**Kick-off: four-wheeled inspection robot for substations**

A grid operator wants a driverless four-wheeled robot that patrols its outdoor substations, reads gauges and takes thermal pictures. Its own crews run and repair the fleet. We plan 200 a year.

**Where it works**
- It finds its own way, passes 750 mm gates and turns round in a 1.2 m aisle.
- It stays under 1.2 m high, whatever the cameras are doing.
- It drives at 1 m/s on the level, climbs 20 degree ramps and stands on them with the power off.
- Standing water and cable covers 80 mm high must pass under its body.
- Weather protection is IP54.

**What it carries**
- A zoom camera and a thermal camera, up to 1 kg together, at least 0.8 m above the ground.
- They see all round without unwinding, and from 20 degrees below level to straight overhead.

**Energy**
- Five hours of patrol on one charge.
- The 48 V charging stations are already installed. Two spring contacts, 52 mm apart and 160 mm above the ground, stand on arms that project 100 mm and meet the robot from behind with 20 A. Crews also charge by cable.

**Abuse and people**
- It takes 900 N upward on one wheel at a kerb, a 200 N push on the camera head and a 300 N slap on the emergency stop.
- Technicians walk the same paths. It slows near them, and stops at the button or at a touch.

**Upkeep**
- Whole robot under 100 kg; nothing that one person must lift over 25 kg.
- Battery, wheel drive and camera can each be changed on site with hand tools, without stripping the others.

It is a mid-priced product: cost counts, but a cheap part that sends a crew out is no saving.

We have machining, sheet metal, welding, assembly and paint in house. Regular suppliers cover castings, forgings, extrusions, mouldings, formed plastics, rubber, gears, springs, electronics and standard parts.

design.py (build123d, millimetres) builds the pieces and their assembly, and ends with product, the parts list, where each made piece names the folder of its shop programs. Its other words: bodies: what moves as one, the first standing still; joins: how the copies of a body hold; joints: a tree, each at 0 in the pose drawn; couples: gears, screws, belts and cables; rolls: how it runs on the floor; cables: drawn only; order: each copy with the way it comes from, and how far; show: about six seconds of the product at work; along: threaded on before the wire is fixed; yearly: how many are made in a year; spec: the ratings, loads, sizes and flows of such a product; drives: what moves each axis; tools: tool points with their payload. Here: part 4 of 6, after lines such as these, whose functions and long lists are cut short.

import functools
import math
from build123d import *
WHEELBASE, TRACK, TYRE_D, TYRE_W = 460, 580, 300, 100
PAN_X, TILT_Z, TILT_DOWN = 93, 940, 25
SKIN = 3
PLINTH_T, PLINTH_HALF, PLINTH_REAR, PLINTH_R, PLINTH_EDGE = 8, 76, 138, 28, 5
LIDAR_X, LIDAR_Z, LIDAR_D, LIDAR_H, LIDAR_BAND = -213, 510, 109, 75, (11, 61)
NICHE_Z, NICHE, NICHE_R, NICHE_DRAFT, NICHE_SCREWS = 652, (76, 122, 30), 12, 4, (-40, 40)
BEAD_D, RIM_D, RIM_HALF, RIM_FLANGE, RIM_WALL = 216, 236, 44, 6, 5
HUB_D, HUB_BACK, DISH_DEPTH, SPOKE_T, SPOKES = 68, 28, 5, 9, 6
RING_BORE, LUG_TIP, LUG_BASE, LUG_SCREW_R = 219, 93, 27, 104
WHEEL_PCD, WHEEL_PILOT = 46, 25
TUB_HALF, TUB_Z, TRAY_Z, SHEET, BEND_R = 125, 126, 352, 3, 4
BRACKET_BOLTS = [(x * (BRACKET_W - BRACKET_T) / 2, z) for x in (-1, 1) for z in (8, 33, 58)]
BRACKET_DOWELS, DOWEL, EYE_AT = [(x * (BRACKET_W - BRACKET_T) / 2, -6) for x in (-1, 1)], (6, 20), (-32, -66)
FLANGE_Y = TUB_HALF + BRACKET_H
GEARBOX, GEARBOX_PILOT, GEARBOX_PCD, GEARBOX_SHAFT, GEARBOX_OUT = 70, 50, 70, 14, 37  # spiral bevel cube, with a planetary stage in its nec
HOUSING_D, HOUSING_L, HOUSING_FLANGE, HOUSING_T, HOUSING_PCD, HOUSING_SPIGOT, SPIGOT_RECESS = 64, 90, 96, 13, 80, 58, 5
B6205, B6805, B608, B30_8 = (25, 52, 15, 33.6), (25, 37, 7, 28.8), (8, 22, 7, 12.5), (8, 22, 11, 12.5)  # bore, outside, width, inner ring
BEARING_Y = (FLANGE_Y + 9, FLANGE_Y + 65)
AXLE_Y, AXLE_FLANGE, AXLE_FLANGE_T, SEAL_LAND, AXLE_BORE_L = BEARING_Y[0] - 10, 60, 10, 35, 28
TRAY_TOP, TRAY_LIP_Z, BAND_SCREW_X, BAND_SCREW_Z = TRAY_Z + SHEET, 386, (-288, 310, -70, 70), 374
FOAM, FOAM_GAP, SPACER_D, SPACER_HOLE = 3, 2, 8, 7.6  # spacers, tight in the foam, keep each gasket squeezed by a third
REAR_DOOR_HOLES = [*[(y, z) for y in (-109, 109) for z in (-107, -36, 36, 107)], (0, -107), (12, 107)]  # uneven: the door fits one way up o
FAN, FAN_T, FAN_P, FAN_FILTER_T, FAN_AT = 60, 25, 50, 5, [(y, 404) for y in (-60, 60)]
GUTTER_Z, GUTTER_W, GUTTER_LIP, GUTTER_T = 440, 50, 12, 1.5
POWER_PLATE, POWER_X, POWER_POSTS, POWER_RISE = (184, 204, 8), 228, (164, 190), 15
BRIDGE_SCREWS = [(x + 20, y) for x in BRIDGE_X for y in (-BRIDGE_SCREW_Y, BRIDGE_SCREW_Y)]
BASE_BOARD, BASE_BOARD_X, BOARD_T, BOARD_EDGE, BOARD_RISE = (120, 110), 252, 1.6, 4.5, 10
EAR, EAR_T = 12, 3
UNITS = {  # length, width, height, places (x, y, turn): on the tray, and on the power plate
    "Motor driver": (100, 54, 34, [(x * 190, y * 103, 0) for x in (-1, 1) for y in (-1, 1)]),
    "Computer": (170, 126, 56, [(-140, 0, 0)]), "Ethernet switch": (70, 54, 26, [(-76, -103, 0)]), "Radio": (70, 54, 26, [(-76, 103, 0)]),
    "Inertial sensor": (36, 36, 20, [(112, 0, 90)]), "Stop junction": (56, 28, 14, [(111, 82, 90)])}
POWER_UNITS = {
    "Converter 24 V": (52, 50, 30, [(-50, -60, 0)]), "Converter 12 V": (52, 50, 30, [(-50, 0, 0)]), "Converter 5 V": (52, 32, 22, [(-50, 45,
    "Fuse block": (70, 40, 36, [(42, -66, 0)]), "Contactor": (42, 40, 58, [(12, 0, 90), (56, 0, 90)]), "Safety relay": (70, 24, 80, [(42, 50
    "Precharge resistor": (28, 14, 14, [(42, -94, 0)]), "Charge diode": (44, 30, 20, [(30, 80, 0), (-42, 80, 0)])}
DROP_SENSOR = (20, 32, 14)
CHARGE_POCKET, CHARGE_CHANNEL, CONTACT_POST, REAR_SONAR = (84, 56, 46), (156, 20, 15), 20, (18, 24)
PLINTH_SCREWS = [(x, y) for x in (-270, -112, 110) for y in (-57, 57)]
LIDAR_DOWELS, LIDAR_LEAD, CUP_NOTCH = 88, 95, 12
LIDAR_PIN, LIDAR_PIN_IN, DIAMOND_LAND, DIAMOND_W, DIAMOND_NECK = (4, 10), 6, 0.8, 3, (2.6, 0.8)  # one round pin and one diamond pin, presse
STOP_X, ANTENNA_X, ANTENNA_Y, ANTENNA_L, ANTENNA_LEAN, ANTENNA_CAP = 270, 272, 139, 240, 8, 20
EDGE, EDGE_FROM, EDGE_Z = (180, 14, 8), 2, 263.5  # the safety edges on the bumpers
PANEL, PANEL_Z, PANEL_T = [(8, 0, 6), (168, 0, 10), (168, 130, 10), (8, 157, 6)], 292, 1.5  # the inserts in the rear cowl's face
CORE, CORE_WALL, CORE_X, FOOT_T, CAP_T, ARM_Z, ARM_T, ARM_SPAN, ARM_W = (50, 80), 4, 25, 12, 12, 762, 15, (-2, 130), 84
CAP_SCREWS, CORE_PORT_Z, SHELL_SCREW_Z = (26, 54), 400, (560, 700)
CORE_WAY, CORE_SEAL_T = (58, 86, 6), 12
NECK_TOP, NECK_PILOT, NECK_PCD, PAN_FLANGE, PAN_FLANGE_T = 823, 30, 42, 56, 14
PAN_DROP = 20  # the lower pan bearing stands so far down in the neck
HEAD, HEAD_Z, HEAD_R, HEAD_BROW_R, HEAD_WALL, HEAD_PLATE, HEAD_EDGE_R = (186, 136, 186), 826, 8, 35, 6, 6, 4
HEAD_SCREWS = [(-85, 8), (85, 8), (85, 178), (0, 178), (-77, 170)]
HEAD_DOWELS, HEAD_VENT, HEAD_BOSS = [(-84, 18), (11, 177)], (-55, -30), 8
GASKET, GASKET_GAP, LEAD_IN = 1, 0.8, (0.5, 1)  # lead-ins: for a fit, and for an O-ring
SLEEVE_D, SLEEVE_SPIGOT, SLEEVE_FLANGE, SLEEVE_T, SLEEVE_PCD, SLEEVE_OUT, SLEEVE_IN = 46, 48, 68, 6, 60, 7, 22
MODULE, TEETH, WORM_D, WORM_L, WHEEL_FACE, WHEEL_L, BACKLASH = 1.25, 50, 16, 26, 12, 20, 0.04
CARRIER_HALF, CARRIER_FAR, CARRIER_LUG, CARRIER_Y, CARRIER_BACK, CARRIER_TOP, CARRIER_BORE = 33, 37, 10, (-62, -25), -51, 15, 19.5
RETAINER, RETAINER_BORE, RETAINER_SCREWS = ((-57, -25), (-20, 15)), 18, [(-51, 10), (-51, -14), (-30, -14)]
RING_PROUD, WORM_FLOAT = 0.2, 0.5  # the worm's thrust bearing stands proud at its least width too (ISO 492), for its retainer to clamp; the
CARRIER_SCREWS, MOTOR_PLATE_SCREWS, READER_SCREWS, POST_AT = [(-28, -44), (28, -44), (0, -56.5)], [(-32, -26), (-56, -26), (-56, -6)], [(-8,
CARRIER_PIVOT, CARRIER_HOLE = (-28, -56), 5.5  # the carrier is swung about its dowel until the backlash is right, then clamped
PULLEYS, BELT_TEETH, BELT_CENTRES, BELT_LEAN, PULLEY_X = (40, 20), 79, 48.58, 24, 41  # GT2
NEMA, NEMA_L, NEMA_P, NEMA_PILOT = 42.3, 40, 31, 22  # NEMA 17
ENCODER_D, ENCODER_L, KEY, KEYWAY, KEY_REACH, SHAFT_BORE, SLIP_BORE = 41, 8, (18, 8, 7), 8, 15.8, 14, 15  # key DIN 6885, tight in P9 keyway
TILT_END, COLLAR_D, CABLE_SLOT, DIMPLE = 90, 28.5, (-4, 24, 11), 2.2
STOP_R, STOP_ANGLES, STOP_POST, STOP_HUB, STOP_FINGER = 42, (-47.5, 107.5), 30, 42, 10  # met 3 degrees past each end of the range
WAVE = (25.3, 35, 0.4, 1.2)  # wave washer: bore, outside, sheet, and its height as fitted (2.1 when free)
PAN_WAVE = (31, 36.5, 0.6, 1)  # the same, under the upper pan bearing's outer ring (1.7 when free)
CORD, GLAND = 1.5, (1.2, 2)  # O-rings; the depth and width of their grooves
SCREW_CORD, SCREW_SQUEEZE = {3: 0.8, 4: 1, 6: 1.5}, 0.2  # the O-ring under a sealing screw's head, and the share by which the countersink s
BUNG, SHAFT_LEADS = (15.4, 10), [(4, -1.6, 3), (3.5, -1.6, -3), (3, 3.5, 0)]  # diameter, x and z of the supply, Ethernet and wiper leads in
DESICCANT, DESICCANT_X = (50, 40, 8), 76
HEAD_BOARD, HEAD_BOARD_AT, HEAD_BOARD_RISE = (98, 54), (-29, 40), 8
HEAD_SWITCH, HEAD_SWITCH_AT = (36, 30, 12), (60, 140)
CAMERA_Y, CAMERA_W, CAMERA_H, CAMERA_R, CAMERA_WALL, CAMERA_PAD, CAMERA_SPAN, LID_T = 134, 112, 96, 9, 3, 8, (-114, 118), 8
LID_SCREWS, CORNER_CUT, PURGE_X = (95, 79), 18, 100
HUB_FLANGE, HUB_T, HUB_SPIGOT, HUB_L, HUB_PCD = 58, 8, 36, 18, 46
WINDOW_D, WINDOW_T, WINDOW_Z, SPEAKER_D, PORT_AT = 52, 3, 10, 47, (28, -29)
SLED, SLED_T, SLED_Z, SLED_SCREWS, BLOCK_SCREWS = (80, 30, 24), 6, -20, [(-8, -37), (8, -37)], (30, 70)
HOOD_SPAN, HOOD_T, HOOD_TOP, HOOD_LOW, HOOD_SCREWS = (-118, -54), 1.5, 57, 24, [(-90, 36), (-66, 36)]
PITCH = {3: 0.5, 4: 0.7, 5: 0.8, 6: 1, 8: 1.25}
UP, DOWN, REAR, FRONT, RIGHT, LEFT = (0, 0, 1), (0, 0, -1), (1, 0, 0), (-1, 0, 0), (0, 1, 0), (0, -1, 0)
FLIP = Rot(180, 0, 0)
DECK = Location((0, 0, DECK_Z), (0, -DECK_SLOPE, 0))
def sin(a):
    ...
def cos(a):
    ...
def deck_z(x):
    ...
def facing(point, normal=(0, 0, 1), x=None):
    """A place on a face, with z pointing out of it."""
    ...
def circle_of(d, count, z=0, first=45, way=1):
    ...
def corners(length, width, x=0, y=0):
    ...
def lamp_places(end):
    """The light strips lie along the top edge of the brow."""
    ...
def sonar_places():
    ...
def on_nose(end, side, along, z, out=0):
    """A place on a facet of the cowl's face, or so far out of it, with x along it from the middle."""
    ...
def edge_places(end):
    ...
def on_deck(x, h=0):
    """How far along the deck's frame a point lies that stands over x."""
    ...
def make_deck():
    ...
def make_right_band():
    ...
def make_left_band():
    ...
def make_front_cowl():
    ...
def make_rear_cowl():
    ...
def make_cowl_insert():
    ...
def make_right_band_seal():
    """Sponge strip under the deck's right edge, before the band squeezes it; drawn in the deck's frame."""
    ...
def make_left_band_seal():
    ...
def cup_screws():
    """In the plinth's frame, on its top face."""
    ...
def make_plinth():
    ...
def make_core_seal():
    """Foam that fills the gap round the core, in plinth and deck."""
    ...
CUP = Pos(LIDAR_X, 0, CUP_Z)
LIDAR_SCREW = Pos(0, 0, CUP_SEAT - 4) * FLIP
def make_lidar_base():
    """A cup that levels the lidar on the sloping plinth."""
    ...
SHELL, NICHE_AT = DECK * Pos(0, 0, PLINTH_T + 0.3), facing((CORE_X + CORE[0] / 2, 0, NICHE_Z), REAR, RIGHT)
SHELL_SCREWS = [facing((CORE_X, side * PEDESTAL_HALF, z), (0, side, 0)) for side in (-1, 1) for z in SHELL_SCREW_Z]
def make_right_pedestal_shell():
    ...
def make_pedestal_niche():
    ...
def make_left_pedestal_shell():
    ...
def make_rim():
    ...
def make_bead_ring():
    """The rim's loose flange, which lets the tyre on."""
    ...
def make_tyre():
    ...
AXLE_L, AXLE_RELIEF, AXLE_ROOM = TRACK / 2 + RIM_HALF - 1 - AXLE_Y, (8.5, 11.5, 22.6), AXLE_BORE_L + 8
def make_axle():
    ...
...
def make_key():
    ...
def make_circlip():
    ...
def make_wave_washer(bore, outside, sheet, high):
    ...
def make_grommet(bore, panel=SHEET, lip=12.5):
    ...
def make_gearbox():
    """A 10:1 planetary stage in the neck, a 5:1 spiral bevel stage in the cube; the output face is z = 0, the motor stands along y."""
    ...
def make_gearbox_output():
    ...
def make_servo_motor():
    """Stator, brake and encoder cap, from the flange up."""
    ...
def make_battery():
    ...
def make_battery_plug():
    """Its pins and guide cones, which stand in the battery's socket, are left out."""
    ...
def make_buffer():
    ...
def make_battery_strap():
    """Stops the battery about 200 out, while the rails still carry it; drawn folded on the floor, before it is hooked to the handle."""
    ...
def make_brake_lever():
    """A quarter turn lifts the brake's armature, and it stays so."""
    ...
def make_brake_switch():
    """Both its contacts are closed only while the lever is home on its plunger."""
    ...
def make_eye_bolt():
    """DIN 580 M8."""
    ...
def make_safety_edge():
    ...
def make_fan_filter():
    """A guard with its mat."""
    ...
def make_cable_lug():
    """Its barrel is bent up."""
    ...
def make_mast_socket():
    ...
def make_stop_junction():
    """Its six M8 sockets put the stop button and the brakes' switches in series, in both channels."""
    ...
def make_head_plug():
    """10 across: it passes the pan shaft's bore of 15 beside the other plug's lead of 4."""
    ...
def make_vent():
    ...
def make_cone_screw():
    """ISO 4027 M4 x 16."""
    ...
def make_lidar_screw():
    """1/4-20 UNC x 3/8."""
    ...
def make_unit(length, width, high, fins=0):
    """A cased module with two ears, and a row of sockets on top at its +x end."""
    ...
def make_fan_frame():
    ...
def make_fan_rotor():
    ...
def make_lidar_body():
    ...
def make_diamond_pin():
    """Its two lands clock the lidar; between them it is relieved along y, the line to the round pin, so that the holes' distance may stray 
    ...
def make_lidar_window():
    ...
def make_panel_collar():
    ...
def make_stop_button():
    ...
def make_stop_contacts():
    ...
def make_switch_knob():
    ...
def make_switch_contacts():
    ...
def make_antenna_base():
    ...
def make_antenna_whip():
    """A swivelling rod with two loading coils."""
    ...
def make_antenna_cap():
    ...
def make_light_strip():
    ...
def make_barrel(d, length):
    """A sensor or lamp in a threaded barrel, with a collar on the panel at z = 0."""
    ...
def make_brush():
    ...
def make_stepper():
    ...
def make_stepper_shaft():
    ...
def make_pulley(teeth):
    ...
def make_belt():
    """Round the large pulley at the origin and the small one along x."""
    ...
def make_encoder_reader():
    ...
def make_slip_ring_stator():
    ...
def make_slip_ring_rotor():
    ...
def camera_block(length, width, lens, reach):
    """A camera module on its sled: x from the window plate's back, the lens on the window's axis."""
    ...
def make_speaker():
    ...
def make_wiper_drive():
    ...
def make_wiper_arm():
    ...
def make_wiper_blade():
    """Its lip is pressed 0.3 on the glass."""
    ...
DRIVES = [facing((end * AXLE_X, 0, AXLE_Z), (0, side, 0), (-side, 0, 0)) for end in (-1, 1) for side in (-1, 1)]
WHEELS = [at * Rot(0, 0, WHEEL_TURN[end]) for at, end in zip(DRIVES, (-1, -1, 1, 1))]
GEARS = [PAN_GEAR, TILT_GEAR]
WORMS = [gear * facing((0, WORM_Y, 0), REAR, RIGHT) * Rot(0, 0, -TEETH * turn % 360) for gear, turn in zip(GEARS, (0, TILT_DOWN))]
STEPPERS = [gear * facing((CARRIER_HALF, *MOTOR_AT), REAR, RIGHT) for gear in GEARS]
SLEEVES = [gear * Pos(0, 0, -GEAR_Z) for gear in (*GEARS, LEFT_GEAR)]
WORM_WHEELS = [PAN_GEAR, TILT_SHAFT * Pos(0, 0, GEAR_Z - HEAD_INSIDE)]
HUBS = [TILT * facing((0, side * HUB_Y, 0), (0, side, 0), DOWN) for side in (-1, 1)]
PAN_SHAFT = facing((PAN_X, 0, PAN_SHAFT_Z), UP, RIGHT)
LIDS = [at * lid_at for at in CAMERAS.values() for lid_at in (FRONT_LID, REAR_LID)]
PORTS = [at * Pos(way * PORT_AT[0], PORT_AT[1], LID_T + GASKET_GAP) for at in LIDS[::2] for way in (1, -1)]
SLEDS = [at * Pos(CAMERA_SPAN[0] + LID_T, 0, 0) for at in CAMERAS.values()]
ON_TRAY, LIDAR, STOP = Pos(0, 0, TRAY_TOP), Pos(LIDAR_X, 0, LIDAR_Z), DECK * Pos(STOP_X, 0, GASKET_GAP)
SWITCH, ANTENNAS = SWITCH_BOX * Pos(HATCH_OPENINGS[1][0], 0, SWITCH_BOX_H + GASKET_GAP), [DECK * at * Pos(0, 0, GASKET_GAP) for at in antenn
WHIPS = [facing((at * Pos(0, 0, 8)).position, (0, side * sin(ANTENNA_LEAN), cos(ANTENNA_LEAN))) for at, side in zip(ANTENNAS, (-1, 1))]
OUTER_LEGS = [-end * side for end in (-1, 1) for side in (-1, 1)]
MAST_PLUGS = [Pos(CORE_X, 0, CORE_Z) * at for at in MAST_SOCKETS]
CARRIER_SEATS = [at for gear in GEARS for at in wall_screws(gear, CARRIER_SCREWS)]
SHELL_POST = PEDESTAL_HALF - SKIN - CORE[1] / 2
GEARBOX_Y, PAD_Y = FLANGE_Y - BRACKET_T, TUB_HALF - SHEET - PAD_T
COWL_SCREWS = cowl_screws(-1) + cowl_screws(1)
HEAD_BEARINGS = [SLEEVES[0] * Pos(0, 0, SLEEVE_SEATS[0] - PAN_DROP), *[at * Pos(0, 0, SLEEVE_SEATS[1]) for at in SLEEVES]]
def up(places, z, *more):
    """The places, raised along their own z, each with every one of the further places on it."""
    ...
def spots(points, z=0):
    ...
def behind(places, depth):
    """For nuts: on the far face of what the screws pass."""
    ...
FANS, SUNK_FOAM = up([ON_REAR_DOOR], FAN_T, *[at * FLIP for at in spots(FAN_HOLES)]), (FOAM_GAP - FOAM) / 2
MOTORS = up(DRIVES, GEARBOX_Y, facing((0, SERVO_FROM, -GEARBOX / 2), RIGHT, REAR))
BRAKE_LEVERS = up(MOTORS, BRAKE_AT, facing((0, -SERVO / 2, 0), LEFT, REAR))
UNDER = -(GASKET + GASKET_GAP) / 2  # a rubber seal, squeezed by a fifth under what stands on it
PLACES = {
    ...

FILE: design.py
    "Rear gasket": up([REAR_DOOR], SUNK_FOAM), "Rear door": up([REAR_DOOR], FOAM_GAP), "Rear door screw": up([ON_REAR_DOOR], 0, *spots([p for p in REAR_DOOR_HOLES if p not in GUTTER_HOLES])),
    "Rain gutter": [Pos()], "Gutter screw": up([ON_REAR_DOOR], GUTTER_T, *spots(GUTTER_HOLES)),
    "Fan frame": FANS, "Fan rotor": FANS, "Fan filter": up([ON_REAR_DOOR], FAN_T, *spots(FAN_HOLES)),
    "Fan screw": up([ON_REAR_DOOR], FAN_T + FAN_FILTER_T, *spots(FAN_SCREWS)), "Fan nut": behind(up([ON_REAR_DOOR], 0, *spots(FAN_SCREWS)), SHEET),
    "Stop shelf": [DECK], "Shelf screw": SHELF_SCREWS, "Shelf nut": behind(SHELF_NUTS, SHEET),
    "Bridge": [DECK], "Bridge screw": spots(BRIDGE_SCREWS, TRAY_TOP + SHEET), "Bridge nut": behind(up([DECK], 0, *spots(PLINTH_SCREWS)), SKIN + SHEET),
    # drives and wheels
    "Drive bracket": up(DRIVES, FLANGE_Y), "Bracket bolt": up(DRIVES, FLANGE_Y, *spots(BRACKET_BOLTS)), "Bracket dowel": up(DRIVES, TUB_HALF - DOWEL[1] / 2, *spots(BRACKET_DOWELS)),
    "Tow eye": [at * Pos(0, 0, FLANGE_Y) * on_leg(way, *EYE_AT, UP) for at, way in zip(DRIVES[:2], OUTER_LEGS)], "Brake lever": BRAKE_LEVERS, "Brake switch": BRAKE_LEVERS,
    "Gearbox": up(DRIVES, GEARBOX_Y), "Wheel motor": MOTORS, "Gearbox output": up(WHEELS, GEARBOX_Y),
    "Gearbox screw": up(DRIVES, FLANGE_Y - 5.5, *circle_of(GEARBOX_PCD, 4)), "Housing O-ring": up(DRIVES, FLANGE_Y - (SPIGOT_RECESS + HOUSING_NOSE) / 2),
    "Bearing housing": up(DRIVES, FLANGE_Y), "Housing screw": up(DRIVES, FLANGE_Y + HOUSING_T, *circle_of(HOUSING_PCD, 4, first=0)),
    "Wheel bearing outer": up(DRIVES, 0, *[Pos(0, 0, y) for y in BEARING_Y]), "Wheel bearing inner": up(WHEELS, 0, *[Pos(0, 0, y) for y in BEARING_Y]),
    "Axle seal": up(DRIVES, FLANGE_Y + HOUSING_L - 0.5, FLIP), "Axle": up(WHEELS, AXLE_Y), "Bearing spacer": up(WHEELS, BEARING_Y[0] + B6205[2]), "Axle nut": up(WHEELS, BEARING_Y[0], FLIP),
    "Rim": up(WHEELS, TRACK / 2), "Tyre": up(WHEELS, TRACK / 2), "Bead ring": up(WHEELS, TRACK / 2 + RIM_HALF),
    "Bead ring screw": up(WHEELS, TRACK / 2 + RIM_HALF + RIM_FLANGE, *circle_of(2 * LUG_SCREW_R, SPOKES, first=0)),
    "Wheel bolt": up(WHEELS, TRACK / 2 + RIM_HALF, *circle_of(WHEEL_PCD, 6, first=0)), "Axle plug": up(WHEELS, AXLE_Y + AXLE_L),
    # covers and what they carry
    "Left band": [Pos()], "Right band": [Pos()], "Band screw": BAND_SCREWS[:2] + BAND_SCREWS[4:6], "Sill screw": BAND_SCREWS[2:4] + BAND_SCREWS[6:],
    "Left band seal": [DECK], "Right band seal": [DECK], "Deck": [DECK], "Front cowl": [Pos()], "Rear cowl": [Pos()], "Cowl screw": COWL_SCREWS,
    "Head lamp": lamp_places(-1), "Tail lamp": lamp_places(1), "Ultrasonic sensor": sonar_places(), "Sensor nut": behind(sonar_places(), SKIN),
    "Safety edge": edge_places(-1) + edge_places(1), "Cowl insert": [on_nose(1, -1, 0, PANEL_Z) * Pos(0, 0, PANEL_T) * FLIP, on_nose(1, 1, 0, PANEL_Z)],
    "Edge resistor": behind([at * Pos(EDGE[0] / 4, 0) for at in (edge_places(-1)[0], edge_places(1)[1])], SKIN),
    "Stop collar": [STOP], "Stop button": [STOP], "Stop contacts": [STOP], "Stop nut": behind([STOP], GASKET_GAP + SKIN),

    "Antenna seal": up(ANTENNAS, UNDER), "Antenna base": ANTENNAS, "Antenna nut": behind(ANTENNAS, GASKET_GAP + SKIN),
    "Antenna whip": WHIPS, "Antenna cap": up(WHIPS, ANTENNA_L),
    "Deck grommet": [DECK * Pos(on_deck(LIDAR_X + LIDAR_LEAD), 0)], "Core seal": [Pos(CORE_X, 0, deck_z(CORE_X) + PLINTH_T - CORE_SEAL_T)],
    "Plinth": [DECK], "Plinth screw": up([DECK], PLINTH_T, *spots(PLINTH_SCREWS)), "Lidar base": [CUP], "Lidar base screw": behind(up([DECK], 0, *cup_screws()), PLINTH_T),
    "Lidar": [LIDAR], "Lidar window": up([LIDAR], LIDAR_BAND[0]), "Lidar screw": [CUP * LIDAR_SCREW],
    "Lidar dowel": [LIDAR * Pos(0, -LIDAR_DOWELS / 2, -LIDAR_PIN_IN)], "Lidar diamond pin": [LIDAR * Pos(0, LIDAR_DOWELS / 2, -LIDAR_PIN_IN)],
    # pedestal
    "Core foot": [Pos(CORE_X, 0, TRAY_TOP)], "Core tube": [Pos(CORE_X, 0, CORE_Z)], "Core cap": [Pos(CORE_X, 0, ARM_Z - CAP_T)], "Foot screw": spots(FOOT_SCREWS, CORE_Z),
    "Core grommet": [facing((CORE_X + CORE[0] / 2, 0, CORE_PORT_Z), REAR)], "Mast socket": MAST_PLUGS, "Head plug": MAST_PLUGS,
    "Head arm": [Pos(PAN_X, 0, ARM_Z)], "Arm screw": spots(corners(*CAP_SCREWS, CORE_X), ARM_Z + ARM_T - 6.5),
    "Neck": [Pos(PAN_X, 0, ARM_Z + ARM_T)], "Neck screw": up([Pos(PAN_X, 0, ARM_Z)], 0, *circle_of(NECK_PCD, 4, way=-1)),
    "Left pedestal shell": [SHELL], "Right pedestal shell": [SHELL], "Shell post": up(SHELL_SCREWS, -SKIN - SHELL_POST), "Shell screw": SHELL_SCREWS,
    "Pedestal niche": [NICHE_AT], "Niche screw": up([NICHE_AT], SKIN, *[Pos(0, y) for y in NICHE_SCREWS]),
    # head
    "Pan shaft": [PAN_SHAFT], "Pan nut": up([PAN_SHAFT], PAN_NUT), "Slip ring stator": up([PAN_SHAFT], PAN_SHAFT_L), "Slip ring rotor": up([PAN_SHAFT], PAN_SHAFT_L - 11.9),
    "Slip ring post": [PAN_GEAR * Pos(*POST_AT, CARRIER_TOP)], "Slip ring arm": up([PAN_GEAR], CARRIER_TOP + 15), "Slip ring screw": [PAN_GEAR * Pos(*POST_AT, CARRIER_TOP + 15 + SHEET)],
    "Key": up([PAN_SHAFT * PAN_KEY, *[TILT_SHAFT * at for at in TILT_KEYS]], -4), "Worm wheel": WORM_WHEELS, "Encoder ring": up(WORM_WHEELS, WHEEL_FACE / 2),
    "Wheel set screw": up(WORM_WHEELS, 0, WHEEL_SCREW * Pos(0, 0, 12.5 + KEY[2] - WHEEL_HUB / 2)),
    "Head frame": [HEAD_AT], "Head gasket": [facing((PAN_X, side * (HEAD_INSIDE + GLAND[0] / 2), HEAD_Z), LEFT, REAR) for side in (-1, 1)], "Head vent": [HEAD_AT * VENT],
    "Side plate dowel": [SIDE_PLATES[side] * Pos(-side * x, z, -7) for side in (-1, 1) for x, z in HEAD_DOWELS],
    "Left side plate": [SIDE_PLATES[-1]], "Right side plate": [SIDE_PLATES[1]], "Side plate screw": [SIDE_PLATES[side] * Pos(-side * x, z, HEAD_PLATE) for side in (-1, 1) for x, z in HEAD_SCREWS],
    "Pan sleeve": SLEEVES[:1], "Bearing sleeve": SLEEVES[1:], "Pan wave washer": up(HEAD_BEARINGS[1:2], -PAN_WAVE[3]),
    "Sleeve screw": [at for gear in (*GEARS, LEFT_GEAR) for at in wall_screws(gear, SLEEVE_HOLES)],
    "Sleeve O-ring": up(SLEEVES, SLEEVE_GLAND), "Pan spacer": up(HEAD_BEARINGS[:1], B6805[2]),
    "Head bearing outer": HEAD_BEARINGS, "Head bearing inner": HEAD_BEARINGS, "Pan seal": up(SLEEVES[:1], 0.5 - SLEEVE_OUT - PAN_DROP), "Tilt seal": up(SLEEVES[1:], 0.5 - SLEEVE_OUT),
    "Worm carrier": GEARS, "Carrier screw": up(CARRIER_SEATS, 1), "Carrier washer": CARRIER_SEATS, "Worm": WORMS,
    "Carrier dowel": behind([at for gear in GEARS for at in wall_screws(gear, [CARRIER_PIVOT])], 0),
    **{f"{name} bearing {ring}": up(WORMS, z, turn) for name, z, turn in zip(("Thrust", "Worm"), WORM_SHOULDERS, (FLIP, Pos())) for ring in ("outer", "inner")},
    "Worm clip": up(WORMS, CLIP_AT), "Worm nut": behind(WORMS, CARRIER_FAR + RING_PROUD),
    "Bearing retainer": up(GEARS, 0, RETAINER_AT), "Retainer screw": behind(up(up(GEARS, 0, RETAINER_AT), 0, *spots(RETAINER_SCREWS)), 0),
    "Encoder reader": GEARS, "Reader screw": up(GEARS, CARRIER_TOP + 3, *spots(READER_SCREWS)),
    "Motor plate": up(GEARS, 0, MOTOR_PLATE), "Motor plate screw": up(up(GEARS, 0, MOTOR_PLATE), SHEET, *spots(MOTOR_PLATE_SCREWS)),
    "Stepper": STEPPERS, "Stepper shaft": STEPPERS, "Stepper screw": up(STEPPERS, SHEET, *spots(corners(NEMA_P, NEMA_P))),
    "Worm pulley": up(WORMS, PULLEY_X), "Worm pulley screw": up(WORMS, PULLEY_X + 3.5, facing((WORM_FLAT[2] + 5, 0, 0), REAR)),
    "Motor pulley": up(STEPPERS, PULLEY_X - CARRIER_HALF), "Motor pulley screw": up(STEPPERS, PULLEY_X - CARRIER_HALF + 3.5, facing((7, 0, 0), REAR)),
    "Belt": up(GEARS, 0, facing((PULLEY_X + 8.5, WORM_Y, 0), REAR, (0, -sin(BELT_LEAN), cos(BELT_LEAN)))),
    "Head board": [HEAD_BOARD_PLACE], "Head board post": up([HEAD_BOARD_PLACE], -HEAD_BOARD_RISE, *spots(board_holes(HEAD_BOARD))),
    "Head post screw": BOARD_POST_SCREWS, "Head board screw": up([HEAD_BOARD_PLACE], BOARD_T, *spots(board_holes(HEAD_BOARD))),
    "Head switch": [HEAD_SWITCH_PLACE], "Head switch screw": HEAD_SWITCH_SCREWS, "Head switch nut": behind(HEAD_SWITCH_SCREWS, HEAD_PLATE + EAR_T),
    "Tilt shaft": [TILT_SHAFT], "Wave washer": up([TILT_SHAFT], COLLAR[1]), "Stop arm": up([TILT_SHAFT], COLLAR[1] + WAVE[3]), "Stop post": STOP_POSTS, "Stop post screw": STOP_SCREWS,
    # camera housings
    "Tilt hub": HUBS, "Hub screw": up(HUBS, 0, *circle_of(HUB_PCD, 4, way=-1)), "Hub set screw": up(HUBS, 0, *up(HUB_SET_SCREWS, 16.2 + 12.5 - DIMPLE - HUB_FLANGE / 2)),
    "Hub O-ring": up(HUBS, HUB_GLAND), "Shaft O-ring": up(HUBS, HUB_GLAND),
    "Left camera tube": [CAMERAS[-1]], "Right camera tube": [CAMERAS[1]], "Camera gasket": up(LIDS, UNDER),
    "Window plate": LIDS[::2], "Rear plate": [LIDS[1]], "Speaker plate": [LIDS[3]], "Lid screw": up(LIDS, LID_T - 4, *spots(corners(*LID_SCREWS))),
    "Glass window": [LIDS[0] * Pos(0, WINDOW_Z, LID_T - WINDOW_T)], "Germanium window": [LIDS[2] * Pos(0, WINDOW_Z, LID_T - WINDOW_T)], "Speaker": [LIDS[3] * Pos(0, WINDOW_Z, LID_T - WINDOW_T)],
    "Wiper drive": PORTS[:1], "Wiper arm": PORTS[:1], "Wiper blade": PORTS[:1], "Camera lamp": PORTS[1:3], "Microphone": PORTS[3:], "Port seal": up(PORTS, UNDER), "Port nut": behind(PORTS, GASKET_GAP + LID_T),
    "Camera sled": SLEDS, "Sled screw": up(SLEDS, 0, *[facing((SLED_T, y, z), REAR) for y, z in SLED_SCREWS]),
    "Zoom camera": SLEDS[:1], "Thermal camera": SLEDS[1:], "Camera screw": up(SLEDS, SLED_Z - SLED_T, *[Pos(x, 0, 0) * FLIP for x in BLOCK_SCREWS]),
    **{f"{name} shaft bung": [TILT * facing((0, side * (TILT_END - LEAD_IN[1] - BUNG[1] / 2), 0), LEFT, REAR)] for name, side in (("Left", -1), ("Right", 1))},
    "Desiccant": up(CAMERAS.values(), CAMERA_WALL - CAMERA_H / 2, Pos(DESICCANT_X, 0)), "Speaker vent": [CAMERAS[1] * SPEAKER_VENT],
    "Sun hood": list(CAMERAS.values()), "Hood screw": up(CAMERAS.values(), 0, *up(HOOD_HOLES, HOOD_T)),
    "Purge screw": [CAMERAS[side] * facing((PURGE_X, side * CAMERA_W / 2, 0), (0, side, 0)) for side in (-1, 1)],
}

BRIGHT, BLACK, WHITE = "stainless steel", "blackened steel", "#e9e8e2 paint"
# The screws that pass clearance holes in the head's walls each have an O-ring under the head.
SEALING_SCREWS = {"Side plate": (4, 16), "Sleeve": (4, 14), "Head post": (3, 10), "Head switch": (4, 14), "Stop post": (6, 16)}
PLACES |= {f"{name} sealing ring": PLACES[f"{name} screw"] for name in SEALING_SCREWS}
SCREWS = {  # all with a locking patch, which also seals those whose thread lies in a closed wall
    "Bonding screw": ("ISO7380", 4, 8, BRIGHT), "Gutter screw": ("ISO7380", 4, 12, BRIGHT), "Retainer screw": ("ISO4762", 3, 10, BRIGHT),
    "Service screw": ("ISO7380", 4, 10, BRIGHT), "Rail screw": ("ISO7380", 5, 14, BRIGHT), "Battery screw": ("ISO7380", 4, 8, BRIGHT), "Door screw": ("ISO7380", 4, 10, BRIGHT),
    "Keeper screw": ("ISO7380", 5, 20, BLACK), "Rear door screw": ("ISO7380", 4, 10, BRIGHT), "Shelf screw": ("ISO7380", 4, 10, BRIGHT), "Plug screw": ("ISO7380", 4, 10, BRIGHT), "Sill screw": ("ISO7380", 4, 10, BLACK),
    "Drop bracket screw": ("ISO7380", 4, 12, BRIGHT), "Contact post screw": ("ISO10642", 4, 10, "brass"), "Terminal screw": ("ISO4762", 4, 10, "brass"), "Wheel set screw": ("ISO4026", 4, 4, BLACK),
    "Drop sensor screw": ("ISO7380", 4, 8, BRIGHT), "Charge block screw": ("ISO4762", 5, 16, BRIGHT), "Contact screw": ("ISO10642", 4, 20, "brass"), "Power post screw": ("ISO7380", 4, 10, BRIGHT),
    "Power plate screw": ("ISO4762", 4, 14, BRIGHT), "Power unit screw": ("ISO7380", 4, 12, BRIGHT), "Tray screw": ("ISO7380", 6, 12, BRIGHT), "Unit screw": ("ISO7380", 4, 10, BRIGHT),
    "Controller post screw": ("ISO7380", 3, 8, BRIGHT), "Controller screw": ("ISO4762", 3, 6, BRIGHT), "Fan screw": ("ISO4762", 4, 35, BRIGHT), "Bridge screw": ("ISO7380", 4, 10, BRIGHT),
    "Bracket bolt": ("ISO4762", 6, 110, BRIGHT), "Gearbox screw": ("ISO4762", 5, 16, BRIGHT), "Housing screw": ("ISO4762", 8, 25, BRIGHT), "Bead ring screw": ("ISO10642", 4, 14, BRIGHT),
    "Wheel bolt": ("ISO4762", 6, 25, BRIGHT), "Axle plug": ("ISO7380", 4, 8, BRIGHT), "Band screw": ("ISO7380", 4, 10, BRIGHT), "Cowl screw": ("ISO7380", 4, 10, BLACK),
    "Plinth screw": ("ISO7380", 5, 20, BLACK), "Lidar base screw": ("ISO10642", 4, 16, BRIGHT), "Foot screw": ("ISO4762", 6, 25, BRIGHT),
    "Arm screw": ("ISO4762", 6, 20, BRIGHT), "Neck screw": ("ISO4762", 5, 40, BRIGHT), "Shell screw": ("ISO7380", 4, 10, BLACK), "Niche screw": ("ISO7380", 4, 8, BLACK), "Slip ring screw": ("ISO4762", 3, 8, BRIGHT),
    "Carrier screw": ("ISO7380", 4, 14, WHITE), "Reader screw": ("ISO4762", 3, 8, BRIGHT),
    "Motor plate screw": ("ISO4762", 4, 10, BRIGHT), "Stepper screw": ("ISO4762", 3, 6, BRIGHT), "Worm pulley screw": ("ISO4026", 4, 5, BLACK), "Motor pulley screw": ("ISO4026", 3, 5, BLACK),
    "Head board screw": ("ISO4762", 3, 5, BRIGHT), "Hub screw": ("ISO10642", 4, 16, BRIGHT),
    "Lid screw": ("ISO4762", 4, 12, BLACK), "Sled screw": ("ISO4762", 3, 10, BRIGHT), "Camera screw": ("ISO4762", 3, 12, BRIGHT),
    "Hood screw": ("ISO7380", 3, 6, WHITE), "Purge screw": ("ISO7380", 3, 6, BRIGHT)}


def copies(name, piece):
    return [at * piece for at in PLACES[name]]


def screws(name):
    return copies(name, make_screw(*SCREWS[name][:3]))


if __name__ == "__main__":
    assembly = Compound(children=[
        *copies("Left tub half", make_left_tub_half()),  # Left tub half
        *copies("Right tub half", make_right_tub_half()),  # Right tub half
        *copies("Front bulkhead", make_front_bulkhead()),  # Front bulkhead
        *copies("Rear bulkhead", make_rear_bulkhead()),  # Rear bulkhead
        *copies("Axle pad", make_axle_pad()),  # Axle pad
        *copies("Pad nut", make_clinch_nut(6)),  # Pad nut
        *copies("Tub nut", make_clinch_nut(6)),  # Tub nut
        *copies("Bonding nut", make_clinch_nut(4)),  # Bonding nut
        *screws("Bonding screw"),  # Bonding screw
        *copies("Wall nut", make_clinch_nut(4)),  # Wall nut
        *copies("Gasket spacer", make_ring(4.3, SPACER_D, FOAM_GAP)),  # Gasket spacer
        *copies("Service gasket", make_service_gasket()),  # Service gasket
        *copies("Service cover", make_service_cover()),  # Service cover
        *screws("Service screw"),  # Service screw
        *copies("Panel seal", make_ring(22, 34, GASKET)),  # Panel seal
        *copies("Switch collar", make_panel_collar()),  # Switch collar
        *copies("Switch knob", make_switch_knob()),  # Switch knob
        *copies("Switch contacts", make_switch_contacts()),  # Switch contacts
        *copies("Switch nut", make_ring(22, 29, 6)),  # Switch nut
        *copies("Switch box", make_switch_box()),  # Switch box
        *copies("Reset button", make_barrel(16, 30)),  # Reset button
        *copies("Charge socket", make_barrel(22, 30)),  # Charge socket
        *copies("Box seal", make_ring(16, 20, GASKET)),  # Box seal
        *copies("Box nut", make_hexagon(16, 19, 2.5)),  # Box nut
        *copies("Socket seal", make_ring(22, 27, GASKET)),  # Socket seal
        *copies("Socket nut", make_hexagon(22, 25, 3)),  # Socket nut
        *copies("Left rail", make_left_rail()),  # Left rail
        *copies("Right rail", make_right_rail()),  # Right rail
        *screws("Rail screw"),  # Rail screw
        *copies("Battery strap", make_battery_strap()),  # Battery strap
        *copies("Battery", make_battery()),  # Battery
        *copies("Battery plug", make_battery_plug()),  # Battery plug
        *copies("Plug bracket", make_plug_bracket()),  # Plug bracket
        *screws("Plug screw"),  # Plug screw
        *copies("Plug nut", make_clinch_nut(4)),  # Plug nut
        *copies("Battery buffer", make_buffer()),  # Battery buffer
        *screws("Battery screw"),  # Battery screw
        *copies("Battery keeper", make_battery_keeper()),  # Battery keeper
        *screws("Keeper screw"),  # Keeper screw
        *copies("Door gasket", make_door_gasket()),  # Door gasket
        *copies("Battery door", make_battery_door()),  # Battery door
        *screws("Door screw"),  # Door screw
        *copies("Drop sensor", make_unit(*DROP_SENSOR)),  # Drop sensor
        *screws("Drop sensor screw"),  # Drop sensor screw
        *copies("Drop sensor nut", make_clinch_nut(4)),  # Drop sensor nut
        *copies("Drop bracket", make_drop_bracket()),  # Drop bracket
        *screws("Drop bracket screw"),  # Drop bracket screw
        *copies("Charge block", make_charge_block()),  # Charge block
        *screws("Charge block screw"),  # Charge block screw
        *copies("Charge contact", make_charge_contact()),  # Charge contact
        *screws("Contact screw"),  # Contact screw
        *copies("Contact nut", make_hexagon(4, 7, 3.2)),  # Contact nut
        *copies("Contact post", make_hexagon(4, 7, CONTACT_POST)),  # Contact post
        *screws("Contact post screw"),  # Contact post screw
        *copies("Cable lug", make_cable_lug()),  # Cable lug
        *screws("Terminal screw"),  # Terminal screw
        *copies("Rear sonar", make_barrel(*REAR_SONAR)),  # Rear sonar
        *copies("Brush", make_brush()),  # Brush
        *copies("Power post", make_hexagon(4, 7, POWER_RISE)),  # Power post
        *screws("Power post screw"),  # Power post screw
        *copies("Power plate", make_power_plate()),  # Power plate
        *screws("Power plate screw"),  # Power plate screw
        *screws("Power unit screw"),  # Power unit screw
        *copies("Converter 24 V", make_unit(*POWER_UNITS["Converter 24 V"][:3], 6)),  # Converter 24 V
        *copies("Converter 12 V", make_unit(*POWER_UNITS["Converter 12 V"][:3], 6)),  # Converter 12 V
        *copies("Converter 5 V", make_unit(*POWER_UNITS["Converter 5 V"][:3], 6)),  # Converter 5 V
        *copies("Fuse block", make_unit(*POWER_UNITS["Fuse block"][:3])),  # Fuse block
        *copies("Contactor", make_unit(*POWER_UNITS["Contactor"][:3])),  # Contactor
        *copies("Safety relay", make_unit(*POWER_UNITS["Safety relay"][:3])),  # Safety relay
        *copies("Precharge resistor", make_unit(*POWER_UNITS["Precharge resistor"][:3])),  # Precharge resistor
        *copies("Charge diode", make_unit(*POWER_UNITS["Charge diode"][:3], 4)),  # Charge diode
        *copies("Tray", make_tray()),  # Tray
        *screws("Tray screw"),  # Tray screw
        *copies("Tray nut", make_clinch_nut(4)),  # Tray nut
        *copies("Grommet", make_grommet(15)),  # Grommet
        *copies("Sealing grommet", make_grommet(11)),  # Sealing grommet
        *copies("Motor driver", make_unit(*UNITS["Motor driver"][:3], 7)),  # Motor driver
        *copies("Computer", make_unit(*UNITS["Computer"][:3], 14)),  # Computer
        *copies("Ethernet switch", make_unit(*UNITS["Ethernet switch"][:3])),  # Ethernet switch
        *copies("Radio", make_unit(*UNITS["Radio"][:3])),  # Radio
        *copies("Inertial sensor", make_unit(*UNITS["Inertial sensor"][:3])),  # Inertial sensor
        *copies("Stop junction", make_stop_junction()),  # Stop junction
        *copies("Junction plug", make_head_plug()),  # Junction plug
        *screws("Unit screw"),  # Unit screw
        *copies("Controller post", make_hexagon(3, 5.5, BOARD_RISE)),  # Controller post
        *screws("Controller post screw"),  # Controller post screw
        *copies("Controller board", make_controller_board()),  # Controller board
        *screws("Controller screw"),  # Controller screw
        *copies("Front bay seal", make_front_bay_seal()),  # Front bay seal
        *copies("Rear bay seal", make_rear_bay_seal()),  # Rear bay seal
        *copies("Filter mat", make_filter_mat()),  # Filter mat
        *copies("Rear gasket", make_rear_gasket()),  # Rear gasket
        *copies("Rear door", make_rear_door()),  # Rear door
        *screws("Rear door screw"),  # Rear door screw
        *copies("Rain gutter", make_rain_gutter()),  # Rain gutter
        *screws("Gutter screw"),  # Gutter screw
        *copies("Fan frame", make_fan_frame()),  # Fan frame
        *copies("Fan rotor", make_fan_rotor()),  # Fan rotor
        *copies("Fan filter", make_fan_filter()),  # Fan filter
        *screws("Fan screw"),  # Fan screw
        *copies("Fan nut", make_clinch_nut(4)),  # Fan nut
        *copies("Stop shelf", make_stop_shelf()),  # Stop shelf
        *screws("Shelf screw"),  # Shelf screw
        *copies("Shelf nut", make_clinch_nut(4)),  # Shelf nut
        *copies("Bridge", make_bridge()),  # Bridge
        *screws("Bridge screw"),  # Bridge screw
        *copies("Bridge nut", make_clinch_nut(5)),  # Bridge nut
        *copies("Drive bracket", make_drive_bracket()),  # Drive bracket
        *screws("Bracket bolt"),  # Bracket bolt
        *copies("Bracket dowel", make_ring(0, *DOWEL)),  # Bracket dowel
        *copies("Tow eye", make_eye_bolt()),  # Tow eye
        *copies("Gearbox", make_gearbox()),  # Gearbox
        *copies("Wheel motor", make_servo_motor()),  # Wheel motor
        *copies("Brake lever", make_brake_lever()),  # Brake lever
        *copies("Brake switch", make_brake_switch()),  # Brake switch
        *copies("Gearbox output", make_gearbox_output()),  # Gearbox output
        *screws("Gearbox screw"),  # Gearbox screw
        *copies("Housing O-ring", make_o_ring(54)),  # Housing O-ring
        *copies("Bearing housing", make_bearing_housing()),  # Bearing housing
        *screws("Housing screw"),  # Housing screw
        *copies("Wheel bearing outer", make_outer_ring(B6205)),  # Wheel bearing outer
        *copies("Wheel bearing inner", make_inner_ring(B6205)),  # Wheel bearing inner
        *copies("Axle seal", make_shaft_seal(SEAL_LAND, B6205[1])),  # Axle seal
        *copies("Axle", make_axle()),  # Axle
        *copies("Bearing spacer", make_bearing_spacer()),  # Bearing spacer
        *copies("Axle nut", make_slotted_nut()),  # Axle nut
        *copies("Rim", make_rim()),  # Rim
        *copies("Tyre", make_tyre()),  # Tyre
        *copies("Bead ring", make_bead_ring()),  # Bead ring
        *screws("Bead ring screw"),  # Bead ring screw
        *screws("Wheel bolt"),  # Wheel bolt
        *screws("Axle plug"),  # Axle plug
        *copies("Left band", make_left_band()),  # Left band
        *copies("Right band", make_right_band()),  # Right band
        *screws("Band screw"),  # Band screw
        *screws("Sill screw"),  # Sill screw
        *copies("Left band seal", make_left_band_seal()),  # Left band seal
        *copies("Right band seal", make_right_band_seal()),  # Right band seal
        *copies("Deck", make_deck()),  # Deck
        *copies("Front cowl", make_front_cowl()),  # Front cowl
        *copies("Rear cowl", make_rear_cowl()),  # Rear cowl
        *screws("Cowl screw"),  # Cowl screw
        *copies("Head lamp", make_light_strip()),  # Head lamp
        *copies("Tail lamp", make_light_strip()),  # Tail lamp
        *copies("Safety edge", make_safety_edge()),  # Safety edge
        *copies("Edge resistor", make_pad(20, 7, 6)),  # Edge resistor
        *copies("Cowl insert", make_cowl_insert()),  # Cowl insert
        *copies("Ultrasonic sensor", make_barrel(18, 40)),  # Ultrasonic sensor
        *copies("Sensor nut", make_hexagon(18, 24, 4)),  # Sensor nut
        *copies("Stop collar", make_panel_collar()),  # Stop collar
        *copies("Stop button", make_stop_button()),  # Stop button
        *copies("Stop contacts", make_stop_contacts()),  # Stop contacts
        *copies("Stop nut", make_ring(22, 29, 6)),  # Stop nut
        *copies("Antenna seal", make_ring(12, 28, GASKET)),  # Antenna seal
        *copies("Antenna base", make_antenna_base()),  # Antenna base
        *copies("Antenna nut", make_hexagon(12, 15, 2.8)),  # Antenna nut
        *copies("Antenna whip", make_antenna_whip()),  # Antenna whip
        *copies("Antenna cap", make_antenna_cap()),  # Antenna cap
        *copies("Deck grommet", make_grommet(10, SKIN)),  # Deck grommet
        *copies("Core seal", make_core_seal()),  # Core seal
        *copies("Plinth", make_plinth()),  # Plinth
        *screws("Plinth screw"),  # Plinth screw
        *copies("Lidar base", make_lidar_base()),  # Lidar base
        *screws("Lidar base screw"),  # Lidar base screw
        *copies("Lidar", make_lidar_body()),  # Lidar
        *copies("Lidar window", make_lidar_window()),  # Lidar window
        *copies("Lidar screw", make_lidar_screw()),  # Lidar screw
        *copies("Lidar dowel", make_ring(0, *LIDAR_PIN)),  # Lidar dowel
        *copies("Lidar diamond pin", make_diamond_pin()),  # Lidar diamond pin
        *copies("Core foot", make_core_foot()),  # Core foot
        *copies("Core tube", make_core_tube()),  # Core tube
        *copies("Core cap", make_core_cap()),  # Core cap
        *screws("Foot screw"),  # Foot screw
        *copies("Core grommet", make_grommet(15, CORE_WALL, 11.4)),  # Core grommet
        *copies("Mast socket", make_mast_socket()),  # Mast socket
        *copies("Head plug", make_head_plug()),  # Head plug
        *copies("Head arm", make_head_arm()),  # Head arm
        *screws("Arm screw"),  # Arm screw
        *copies("Neck", make_neck()),  # Neck
        *screws("Neck screw"),  # Neck screw
        *copies("Left pedestal shell", make_left_pedestal_shell()),  # Left pedestal shell
        *copies("Right pedestal shell", make_right_pedestal_shell()),  # Right pedestal shell
        *copies("Shell post", make_stud_standoff(4, 7, SHELL_POST, 6)),  # Shell post
        *screws("Shell screw"),  # Shell screw
        *copies("Pedestal niche", make_pedestal_niche()),  # Pedestal niche
        *screws("Niche screw"),  # Niche screw
        *copies("Pan shaft", make_pan_shaft()),  # Pan shaft
        *copies("Pan nut", make_slotted_nut()),  # Pan nut
        *copies("Slip ring stator", make_slip_ring_stator()),  # Slip ring stator
        *copies("Slip ring rotor", make_slip_ring_rotor()),  # Slip ring rotor
        *copies("Slip ring post", make_stud_standoff(3, 5.5, 15, 6)),  # Slip ring post
        *copies("Slip ring arm", make_slip_ring_arm()),  # Slip ring arm
        *screws("Slip ring screw"),  # Slip ring screw
        *copies("Key", make_key()),  # Key
        *copies("Worm wheel", make_worm_wheel()),  # Worm wheel
        *screws("Wheel set screw"),  # Wheel set screw
        *copies("Encoder ring", make_ring(25.04, ENCODER_D, ENCODER_L)),  # Encoder ring
        *copies("Head frame", make_head_frame()),  # Head frame
        *copies("Head gasket", make_head_gasket()),  # Head gasket

        *copies("Head vent", make_vent()),  # Head vent
        *copies("Side plate dowel", make_ring(0, 3, 10)),  # Side plate dowel
        *copies("Left side plate", make_left_side_plate()),  # Left side plate
        *copies("Right side plate", make_right_side_plate()),  # Right side plate
        *copies("Side plate screw", make_sealing_screw(*SEALING_SCREWS["Side plate"])),  # Side plate screw
        *copies("Side plate sealing ring", make_sealing_ring(SEALING_SCREWS["Side plate"][0])),  # Side plate sealing ring
        *copies("Bearing sleeve", make_bearing_sleeve()),  # Bearing sleeve
        *copies("Pan sleeve", make_pan_sleeve()),  # Pan sleeve
        *copies("Pan wave washer", make_wave_washer(*PAN_WAVE)),  # Pan wave washer
        *copies("Sleeve screw", make_sealing_screw(*SEALING_SCREWS["Sleeve"])),  # Sleeve screw
        *copies("Sleeve sealing ring", make_sealing_ring(SEALING_SCREWS["Sleeve"][0])),  # Sleeve sealing ring
        *copies("Sleeve O-ring", make_o_ring(45.3)),  # Sleeve O-ring
        *copies("Pan spacer", make_pan_spacer()),  # Pan spacer
        *copies("Head bearing outer", make_outer_ring(B6805)),  # Head bearing outer
        *copies("Head bearing inner", make_inner_ring(B6805)),  # Head bearing inner
        *copies("Pan seal", make_shaft_seal(28, 40)),  # Pan seal
        *copies("Tilt seal", make_shaft_seal(25, 40)),  # Tilt seal
        *copies("Worm carrier", make_worm_carrier()),  # Worm carrier
        *screws("Carrier screw"),  # Carrier screw
        *copies("Carrier washer", make_ring(4.1, 10, 1)),  # Carrier washer
        *copies("Carrier dowel", make_ring(0, 4, 12)),  # Carrier dowel
        *copies("Worm", make_worm()),  # Worm
        *copies("Worm bearing outer", make_outer_ring(B608)),  # Worm bearing outer
        *copies("Worm bearing inner", make_inner_ring(B608)),  # Worm bearing inner
        *copies("Thrust bearing outer", make_outer_ring(B30_8)),  # Thrust bearing outer
        *copies("Thrust bearing inner", make_inner_ring(B30_8)),  # Thrust bearing inner
        *copies("Bearing retainer", make_bearing_retainer()),  # Bearing retainer
        *screws("Retainer screw"),  # Retainer screw
        *copies("Worm clip", make_circlip()),  # Worm clip
        *copies("Worm nut", make_hexagon(8, 13, 4)),  # Worm nut
        *copies("Encoder reader", make_encoder_reader()),  # Encoder reader
        *screws("Reader screw"),  # Reader screw
        *copies("Motor plate", make_motor_plate()),  # Motor plate
        *screws("Motor plate screw"),  # Motor plate screw
        *copies("Stepper", make_stepper()),  # Stepper
        *copies("Stepper shaft", make_stepper_shaft()),  # Stepper shaft
        *screws("Stepper screw"),  # Stepper screw
        *copies("Worm pulley", make_pulley(PULLEYS[0])),  # Worm pulley
        *screws("Worm pulley screw"),  # Worm pulley screw
        *copies("Motor pulley", make_pulley(PULLEYS[1])),  # Motor pulley
        *screws("Motor pulley screw"),  # Motor pulley screw
        *copies("Belt", make_belt()),  # Belt
        *copies("Head board", make_head_board()),  # Head board
        *copies("Head board post", make_hexagon(3, 5.5, HEAD_BOARD_RISE)),  # Head board post
        *copies("Head post screw", make_sealing_screw(*SEALING_SCREWS["Head post"])),  # Head post screw
        *copies("Head post sealing ring", make_sealing_ring(SEALING_SCREWS["Head post"][0])),  # Head post sealing ring
        *screws("Head board screw"),  # Head board screw
        *copies("Head switch", make_unit(*HEAD_SWITCH)),  # Head switch
        *copies("Head switch screw", make_sealing_screw(*SEALING_SCREWS["Head switch"])),  # Head switch screw
        *copies("Head switch sealing ring", make_sealing_ring(SEALING_SCREWS["Head switch"][0])),  # Head switch sealing ring
        *copies("Head switch nut", make_hexagon(4, 7, 3.2)),  # Head switch nut
        *copies("Tilt shaft", make_tilt_shaft()),  # Tilt shaft
        *copies("Wave washer", make_wave_washer(*WAVE)),  # Wave washer
        *copies("Stop arm", make_stop_arm()),  # Stop arm
        *copies("Stop post", make_hexagon(6, 10, STOP_POST)),  # Stop post
        *copies("Stop post screw", make_sealing_screw(*SEALING_SCREWS["Stop post"])),  # Stop post screw
        *copies("Stop post sealing ring", make_sealing_ring(SEALING_SCREWS["Stop post"][0])),  # Stop post sealing ring
        *copies("Tilt hub", make_tilt_hub()),  # Tilt hub
        *screws("Hub screw"),  # Hub screw
        *copies("Hub set screw", make_cone_screw()),  # Hub set screw
        *copies("Hub O-ring", make_o_ring(33.3)),  # Hub O-ring
        *copies("Shaft O-ring", make_o_ring(24.7)),  # Shaft O-ring
        *copies("Left shaft bung", make_shaft_bung(SHAFT_LEADS)),  # Left shaft bung
        *copies("Right shaft bung", make_shaft_bung(SHAFT_LEADS[:2])),  # Right shaft bung
        *copies("Desiccant", make_pad(*DESICCANT)),  # Desiccant
        *copies("Left camera tube", make_left_camera_tube()),  # Left camera tube
        *copies("Right camera tube", make_right_camera_tube()),  # Right camera tube
        *copies("Camera gasket", make_camera_gasket()),  # Camera gasket
        *copies("Window plate", make_window_plate()),  # Window plate
        *copies("Rear plate", make_rear_plate()),  # Rear plate
        *copies("Speaker plate", make_speaker_plate()),  # Speaker plate
        *screws("Lid screw"),  # Lid screw
        *copies("Glass window", make_ring(0, WINDOW_D, WINDOW_T)),  # Glass window
        *copies("Germanium window", make_ring(0, WINDOW_D, WINDOW_T)),  # Germanium window
        *copies("Speaker", make_speaker()),  # Speaker
        *copies("Speaker vent", make_vent()),  # Speaker vent
        *copies("Wiper drive", make_wiper_drive()),  # Wiper drive
        *copies("Wiper arm", make_wiper_arm()),  # Wiper arm
        *copies("Wiper blade", make_wiper_blade()),  # Wiper blade
        *copies("Camera lamp", make_barrel(16, 30)),  # Camera lamp
        *copies("Microphone", make_barrel(16, 24)),  # Microphone
        *copies("Port seal", make_ring(16, 20, GASKET)),  # Port seal
        *copies("Port nut", make_hexagon(16, 19, 2.5)),  # Port nut
        *copies("Camera sled", make_camera_sled()),  # Camera sled
        *screws("Sled screw"),  # Sled screw
        *copies("Zoom camera", camera_block(88, 50, 46, 14)),  # Zoom camera
        *copies("Thermal camera", camera_block(64, 44, 40, 16)),  # Thermal camera
        *screws("Camera screw"),  # Camera screw
        *copies("Sun hood", make_sun_hood()),  # Sun hood
        *screws("Hood screw"),  # Hood screw
        *screws("Purge screw"),  # Purge screw
    ])


# ================================================================ the product
def named(name, *numbers):
    return [f"{name}-{n}" for n in numbers or range(1, len(PLACES[name]) + 1)]


def share(name, k, parts):
    """The numbers of the k-th of so many equal shares of a piece's copies."""
    count = len(PLACES[name]) // parts
    return range(k * count + 1, (k + 1) * count + 1)


def every(*names):
    return [copy for name in names for copy in named(name)]


def each(names, k, parts):
    return [copy for name in names for copy in named(name, *share(name, k, parts))]


def way_of(at, local=UP):
    return [round(v, 6) for v in (at * Pos(*local)).position - at.position]


def point(at, *local):
    return [round(v, 3) for v in (at * Pos(*local)).position]


def put(what, way=None, travel=150):
    return {"put": what, "from": list(way), "travel": travel} if way else {"put": what}


def moved(what, *path):
    return {"put": what, "path": [list(move) for move in path]}


def fit(name, numbers=(), local=UP, travel=60):
    """Copies that go in along an axis of their own: a step for each direction."""
    steps = {}
    for n in numbers or range(1, len(PLACES[name]) + 1):
        steps.setdefault(tuple(v + 0.0 for v in way_of(PLACES[name][n - 1], local)), []).append(f"{name}-{n}")
    return [put(what, way, travel) for way, what in steps.items()]


def fit_sealed(name, numbers=()):
    """Sealing screws, with their captive rings."""
    return [{**step, "put": step["put"] + rings["put"]} for step, rings in zip(fit(f"{name} screw", numbers), fit(f"{name} sealing ring", numbers))]


def group(name, *steps):
    return {"group": name, "steps": [s for step in steps for s in (step if isinstance(step, list) else [step])]}


def thread(d, pitch, z0, z1, male=False, x=0, y=0):
    return {"male": male, "d": d, "pitch": pitch, "from": [x, y, z0], "to": [x, y, z1]}


def bought(name, finish, grams, material, *threads, **more):
    return {"bought": name, "finish": finish, "grams": grams, "material": material, **({"threads": list(threads)} if threads else {}), **more}


def standoff(d, length):
    return bought(f"hexagon standoff M{d} x {length}, female, brass", "nickel", round(0.012 * d * d * length + 0.3, 1), "brass", thread(d, PITCH[d], length, 0))


def sealing_screw(name, d, length):
    sold = f"countersunk socket sealing screw M{d} x {length}, stainless, with a captive silicone O-ring"
    return {f"{name} screw": bought(sold, WHITE, round(0.0062 * d * d * (length + d), 1), "stainless steel 304", thread(d, PITCH[d], -0.62 * d, -length, True)),
            f"{name} sealing ring": bought(sold, "#b5452e rubber", round(0.0035 * d * SCREW_CORD[d] ** 2, 3), "silicone")}


def panel_nut(d, pitch, high):
    return bought(f"hex lock nut M{d}x{pitch}", "nickel", round(0.0032 * d * d * high, 1), "brass", thread(d, pitch, 0, high))


SHEET_AL, BAR_AL, PROFILE_AL, GLOSS, SATIN, MATT, CASE = "aluminium 5052-H32", "aluminium 6061-T6", "aluminium 6063-T6", "#131417 plastic", "#17181a plastic", "#17181a paint", "aluminium"
MADE = {
    "Left tub half": (SHEET_AL, MATT), "Right tub half": (SHEET_AL, MATT), "Front bulkhead": (SHEET_AL, MATT), "Rear bulkhead": (SHEET_AL, MATT), "Axle pad": (SHEET_AL, MATT), "Service cover": (SHEET_AL, "#22252c paint"),
    "Service gasket": ("foam", "black rubber"), "Battery door": (SHEET_AL, MATT), "Door gasket": ("foam", "black rubber"), "Rear door": (SHEET_AL, MATT), "Rear gasket": ("foam", "black rubber"),
    "Front bay seal": ("foam", "black rubber"), "Rear bay seal": ("foam", "black rubber"), "Core seal": ("foam", "black rubber"), "Stop shelf": (SHEET_AL, CASE),
    "Switch box": ("PC-ABS V0", SATIN), "Plug bracket": (SHEET_AL, CASE), "Drop bracket": (SHEET_AL, MATT), "Cowl insert": ("acrylic", "#202226 plastic"), "Pan sleeve": (BAR_AL, CASE),
    "Left rail": ("acetal (POM)", "white plastic"), "Right rail": ("acetal (POM)", "white plastic"), "Battery keeper": ("acetal (POM)", "white plastic"),
    "Charge block": ("ABS V0", GLOSS), "Charge contact": ("copper", "copper"), "Power plate": ("phenolic laminate", "#8a4a22 plastic"), "Tray": (SHEET_AL, MATT), "Bridge": (SHEET_AL, CASE),
    "Controller board": ("FR4", "green plastic"), "Head board": ("FR4", "green plastic"),
    "Drive bracket": (PROFILE_AL, MATT), "Bearing housing": (BAR_AL, MATT), "Axle": ("alloy steel 42CrMo4", BLACK), "Bearing spacer": ("free-cutting steel 11SMnPb30", "steel"),
    "Rim": ("aluminium A356", MATT), "Bead ring": (SHEET_AL, CASE),
    "Left band": ("ASA", GLOSS), "Right band": ("ASA", GLOSS), "Deck": ("ASA", "#e4e8ee plastic"), "Front cowl": ("ASA", GLOSS), "Rear cowl": ("ASA", GLOSS), "Plinth": ("ASA", GLOSS), "Lidar base": (BAR_AL, MATT),
    "Core foot": (SHEET_AL, CASE), "Core tube": (PROFILE_AL, CASE), "Core cap": (SHEET_AL, CASE), "Head arm": (BAR_AL, CASE), "Neck": (BAR_AL, MATT),
    "Left pedestal shell": ("ASA", SATIN), "Right pedestal shell": ("ASA", SATIN), "Pedestal niche": ("ASA", SATIN),
    "Pan shaft": ("stainless steel 303", BRIGHT), "Tilt shaft": ("stainless steel 303", BRIGHT), "Worm": ("alloy steel 42CrMo4", "steel"),
    "Worm carrier": (BAR_AL, CASE), "Motor plate": (SHEET_AL, CASE), "Slip ring arm": (SHEET_AL, CASE), "Bearing sleeve": (BAR_AL, CASE), "Tilt hub": (BAR_AL, CASE),
    "Pan spacer": ("free-cutting steel 11SMnPb30", "steel"), "Stop arm": (BAR_AL, CASE),
    "Head frame": (PROFILE_AL, WHITE), "Left side plate": (BAR_AL, WHITE), "Right side plate": (BAR_AL, WHITE),
    "Left camera tube": (PROFILE_AL, WHITE), "Right camera tube": (PROFILE_AL, WHITE), "Camera gasket": ("silicone", "#d8d8d2 rubber"),
    "Window plate": (BAR_AL, WHITE), "Rear plate": (BAR_AL, WHITE), "Speaker plate": (BAR_AL, WHITE), "Camera sled": (BAR_AL, CASE), "Sun hood": (SHEET_AL, WHITE),
    "Rain gutter": (SHEET_AL, CASE), "Bearing retainer": (SHEET_AL, CASE)}

GEAR_MOTOR = "brushless servo gear motor 48 V 200 W, 0.64 N m, 4000 rpm at most, planetary and spiral bevel gearbox 50:1, 24 V spring brake 0.7 N m with hand release and its two-pole switch, 2500-line encoder, IP65"
STEPPER, E_STOP = "hybrid stepper motor with socket, NEMA 17 flange, 40 long, 1.7 A, 0.42 N m", "low-profile emergency stop for a 22 mm hole, red 30 mm knob, yellow collar, 2 NC, IP65"
SCANNER, AERIAL, FAN_UNIT = "16-line lidar 12 V 12 W, 109 x 75, IP67", "swivel whip antenna 2.4 and 5.8 GHz, bulkhead mount M12", "ball-bearing cooling fan 60 mm, 24 V 2 W, 38 m3/h, IP55, with socket"
SLIP_RING, ENCODER, WIPER = "capsule slip ring 15 mm, 12 ways of 2 A, 100 Mbit Ethernet", "absolute magnetic ring encoder 14 bit, 5 V, ring 41 x 25 with reader", "miniature reversing wiper gear motor 24 V 1 W, 0.1 N m, with position potentiometer, arm and blade"
ISOLATOR = "rotary battery isolator for a 22 mm hole, 48 V DC 63 A, two positions with detents, IP65"
THRUST_BEARING = "double-row angular contact ball bearing 30/8-2RS C2, 8 x 22 x 11, C0 2.6 kN, end play 0.01"
MAST_CONNECTOR = "M8 circular connector pair, keyed, screened, 4 A, IP67: screw-in socket and moulded plug"
BOUGHT = {
    **{name: {"bought": f"{standard} M{d}x{length}", "finish": finish} for name, (standard, d, length, finish) in SCREWS.items()},
    **{piece: entry for name, size in SEALING_SCREWS.items() for piece, entry in sealing_screw(name, *size).items()},
    "Tub nut": {"bought": "CLINCH M6"}, "Pad nut": {"bought": "CLINCH M6"}, "Bridge nut": {"bought": "CLINCH M5"}, **{name: {"bought": "CLINCH M4"} for name in ("Wall nut", "Bonding nut", "Drop sensor nut", "Plug nut", "Tray nut", "Fan nut", "Shelf nut")},
    "Contact nut": {"bought": "ISO4032 M4", "finish": "brass"}, "Head switch nut": {"bought": "ISO4032 M4"},
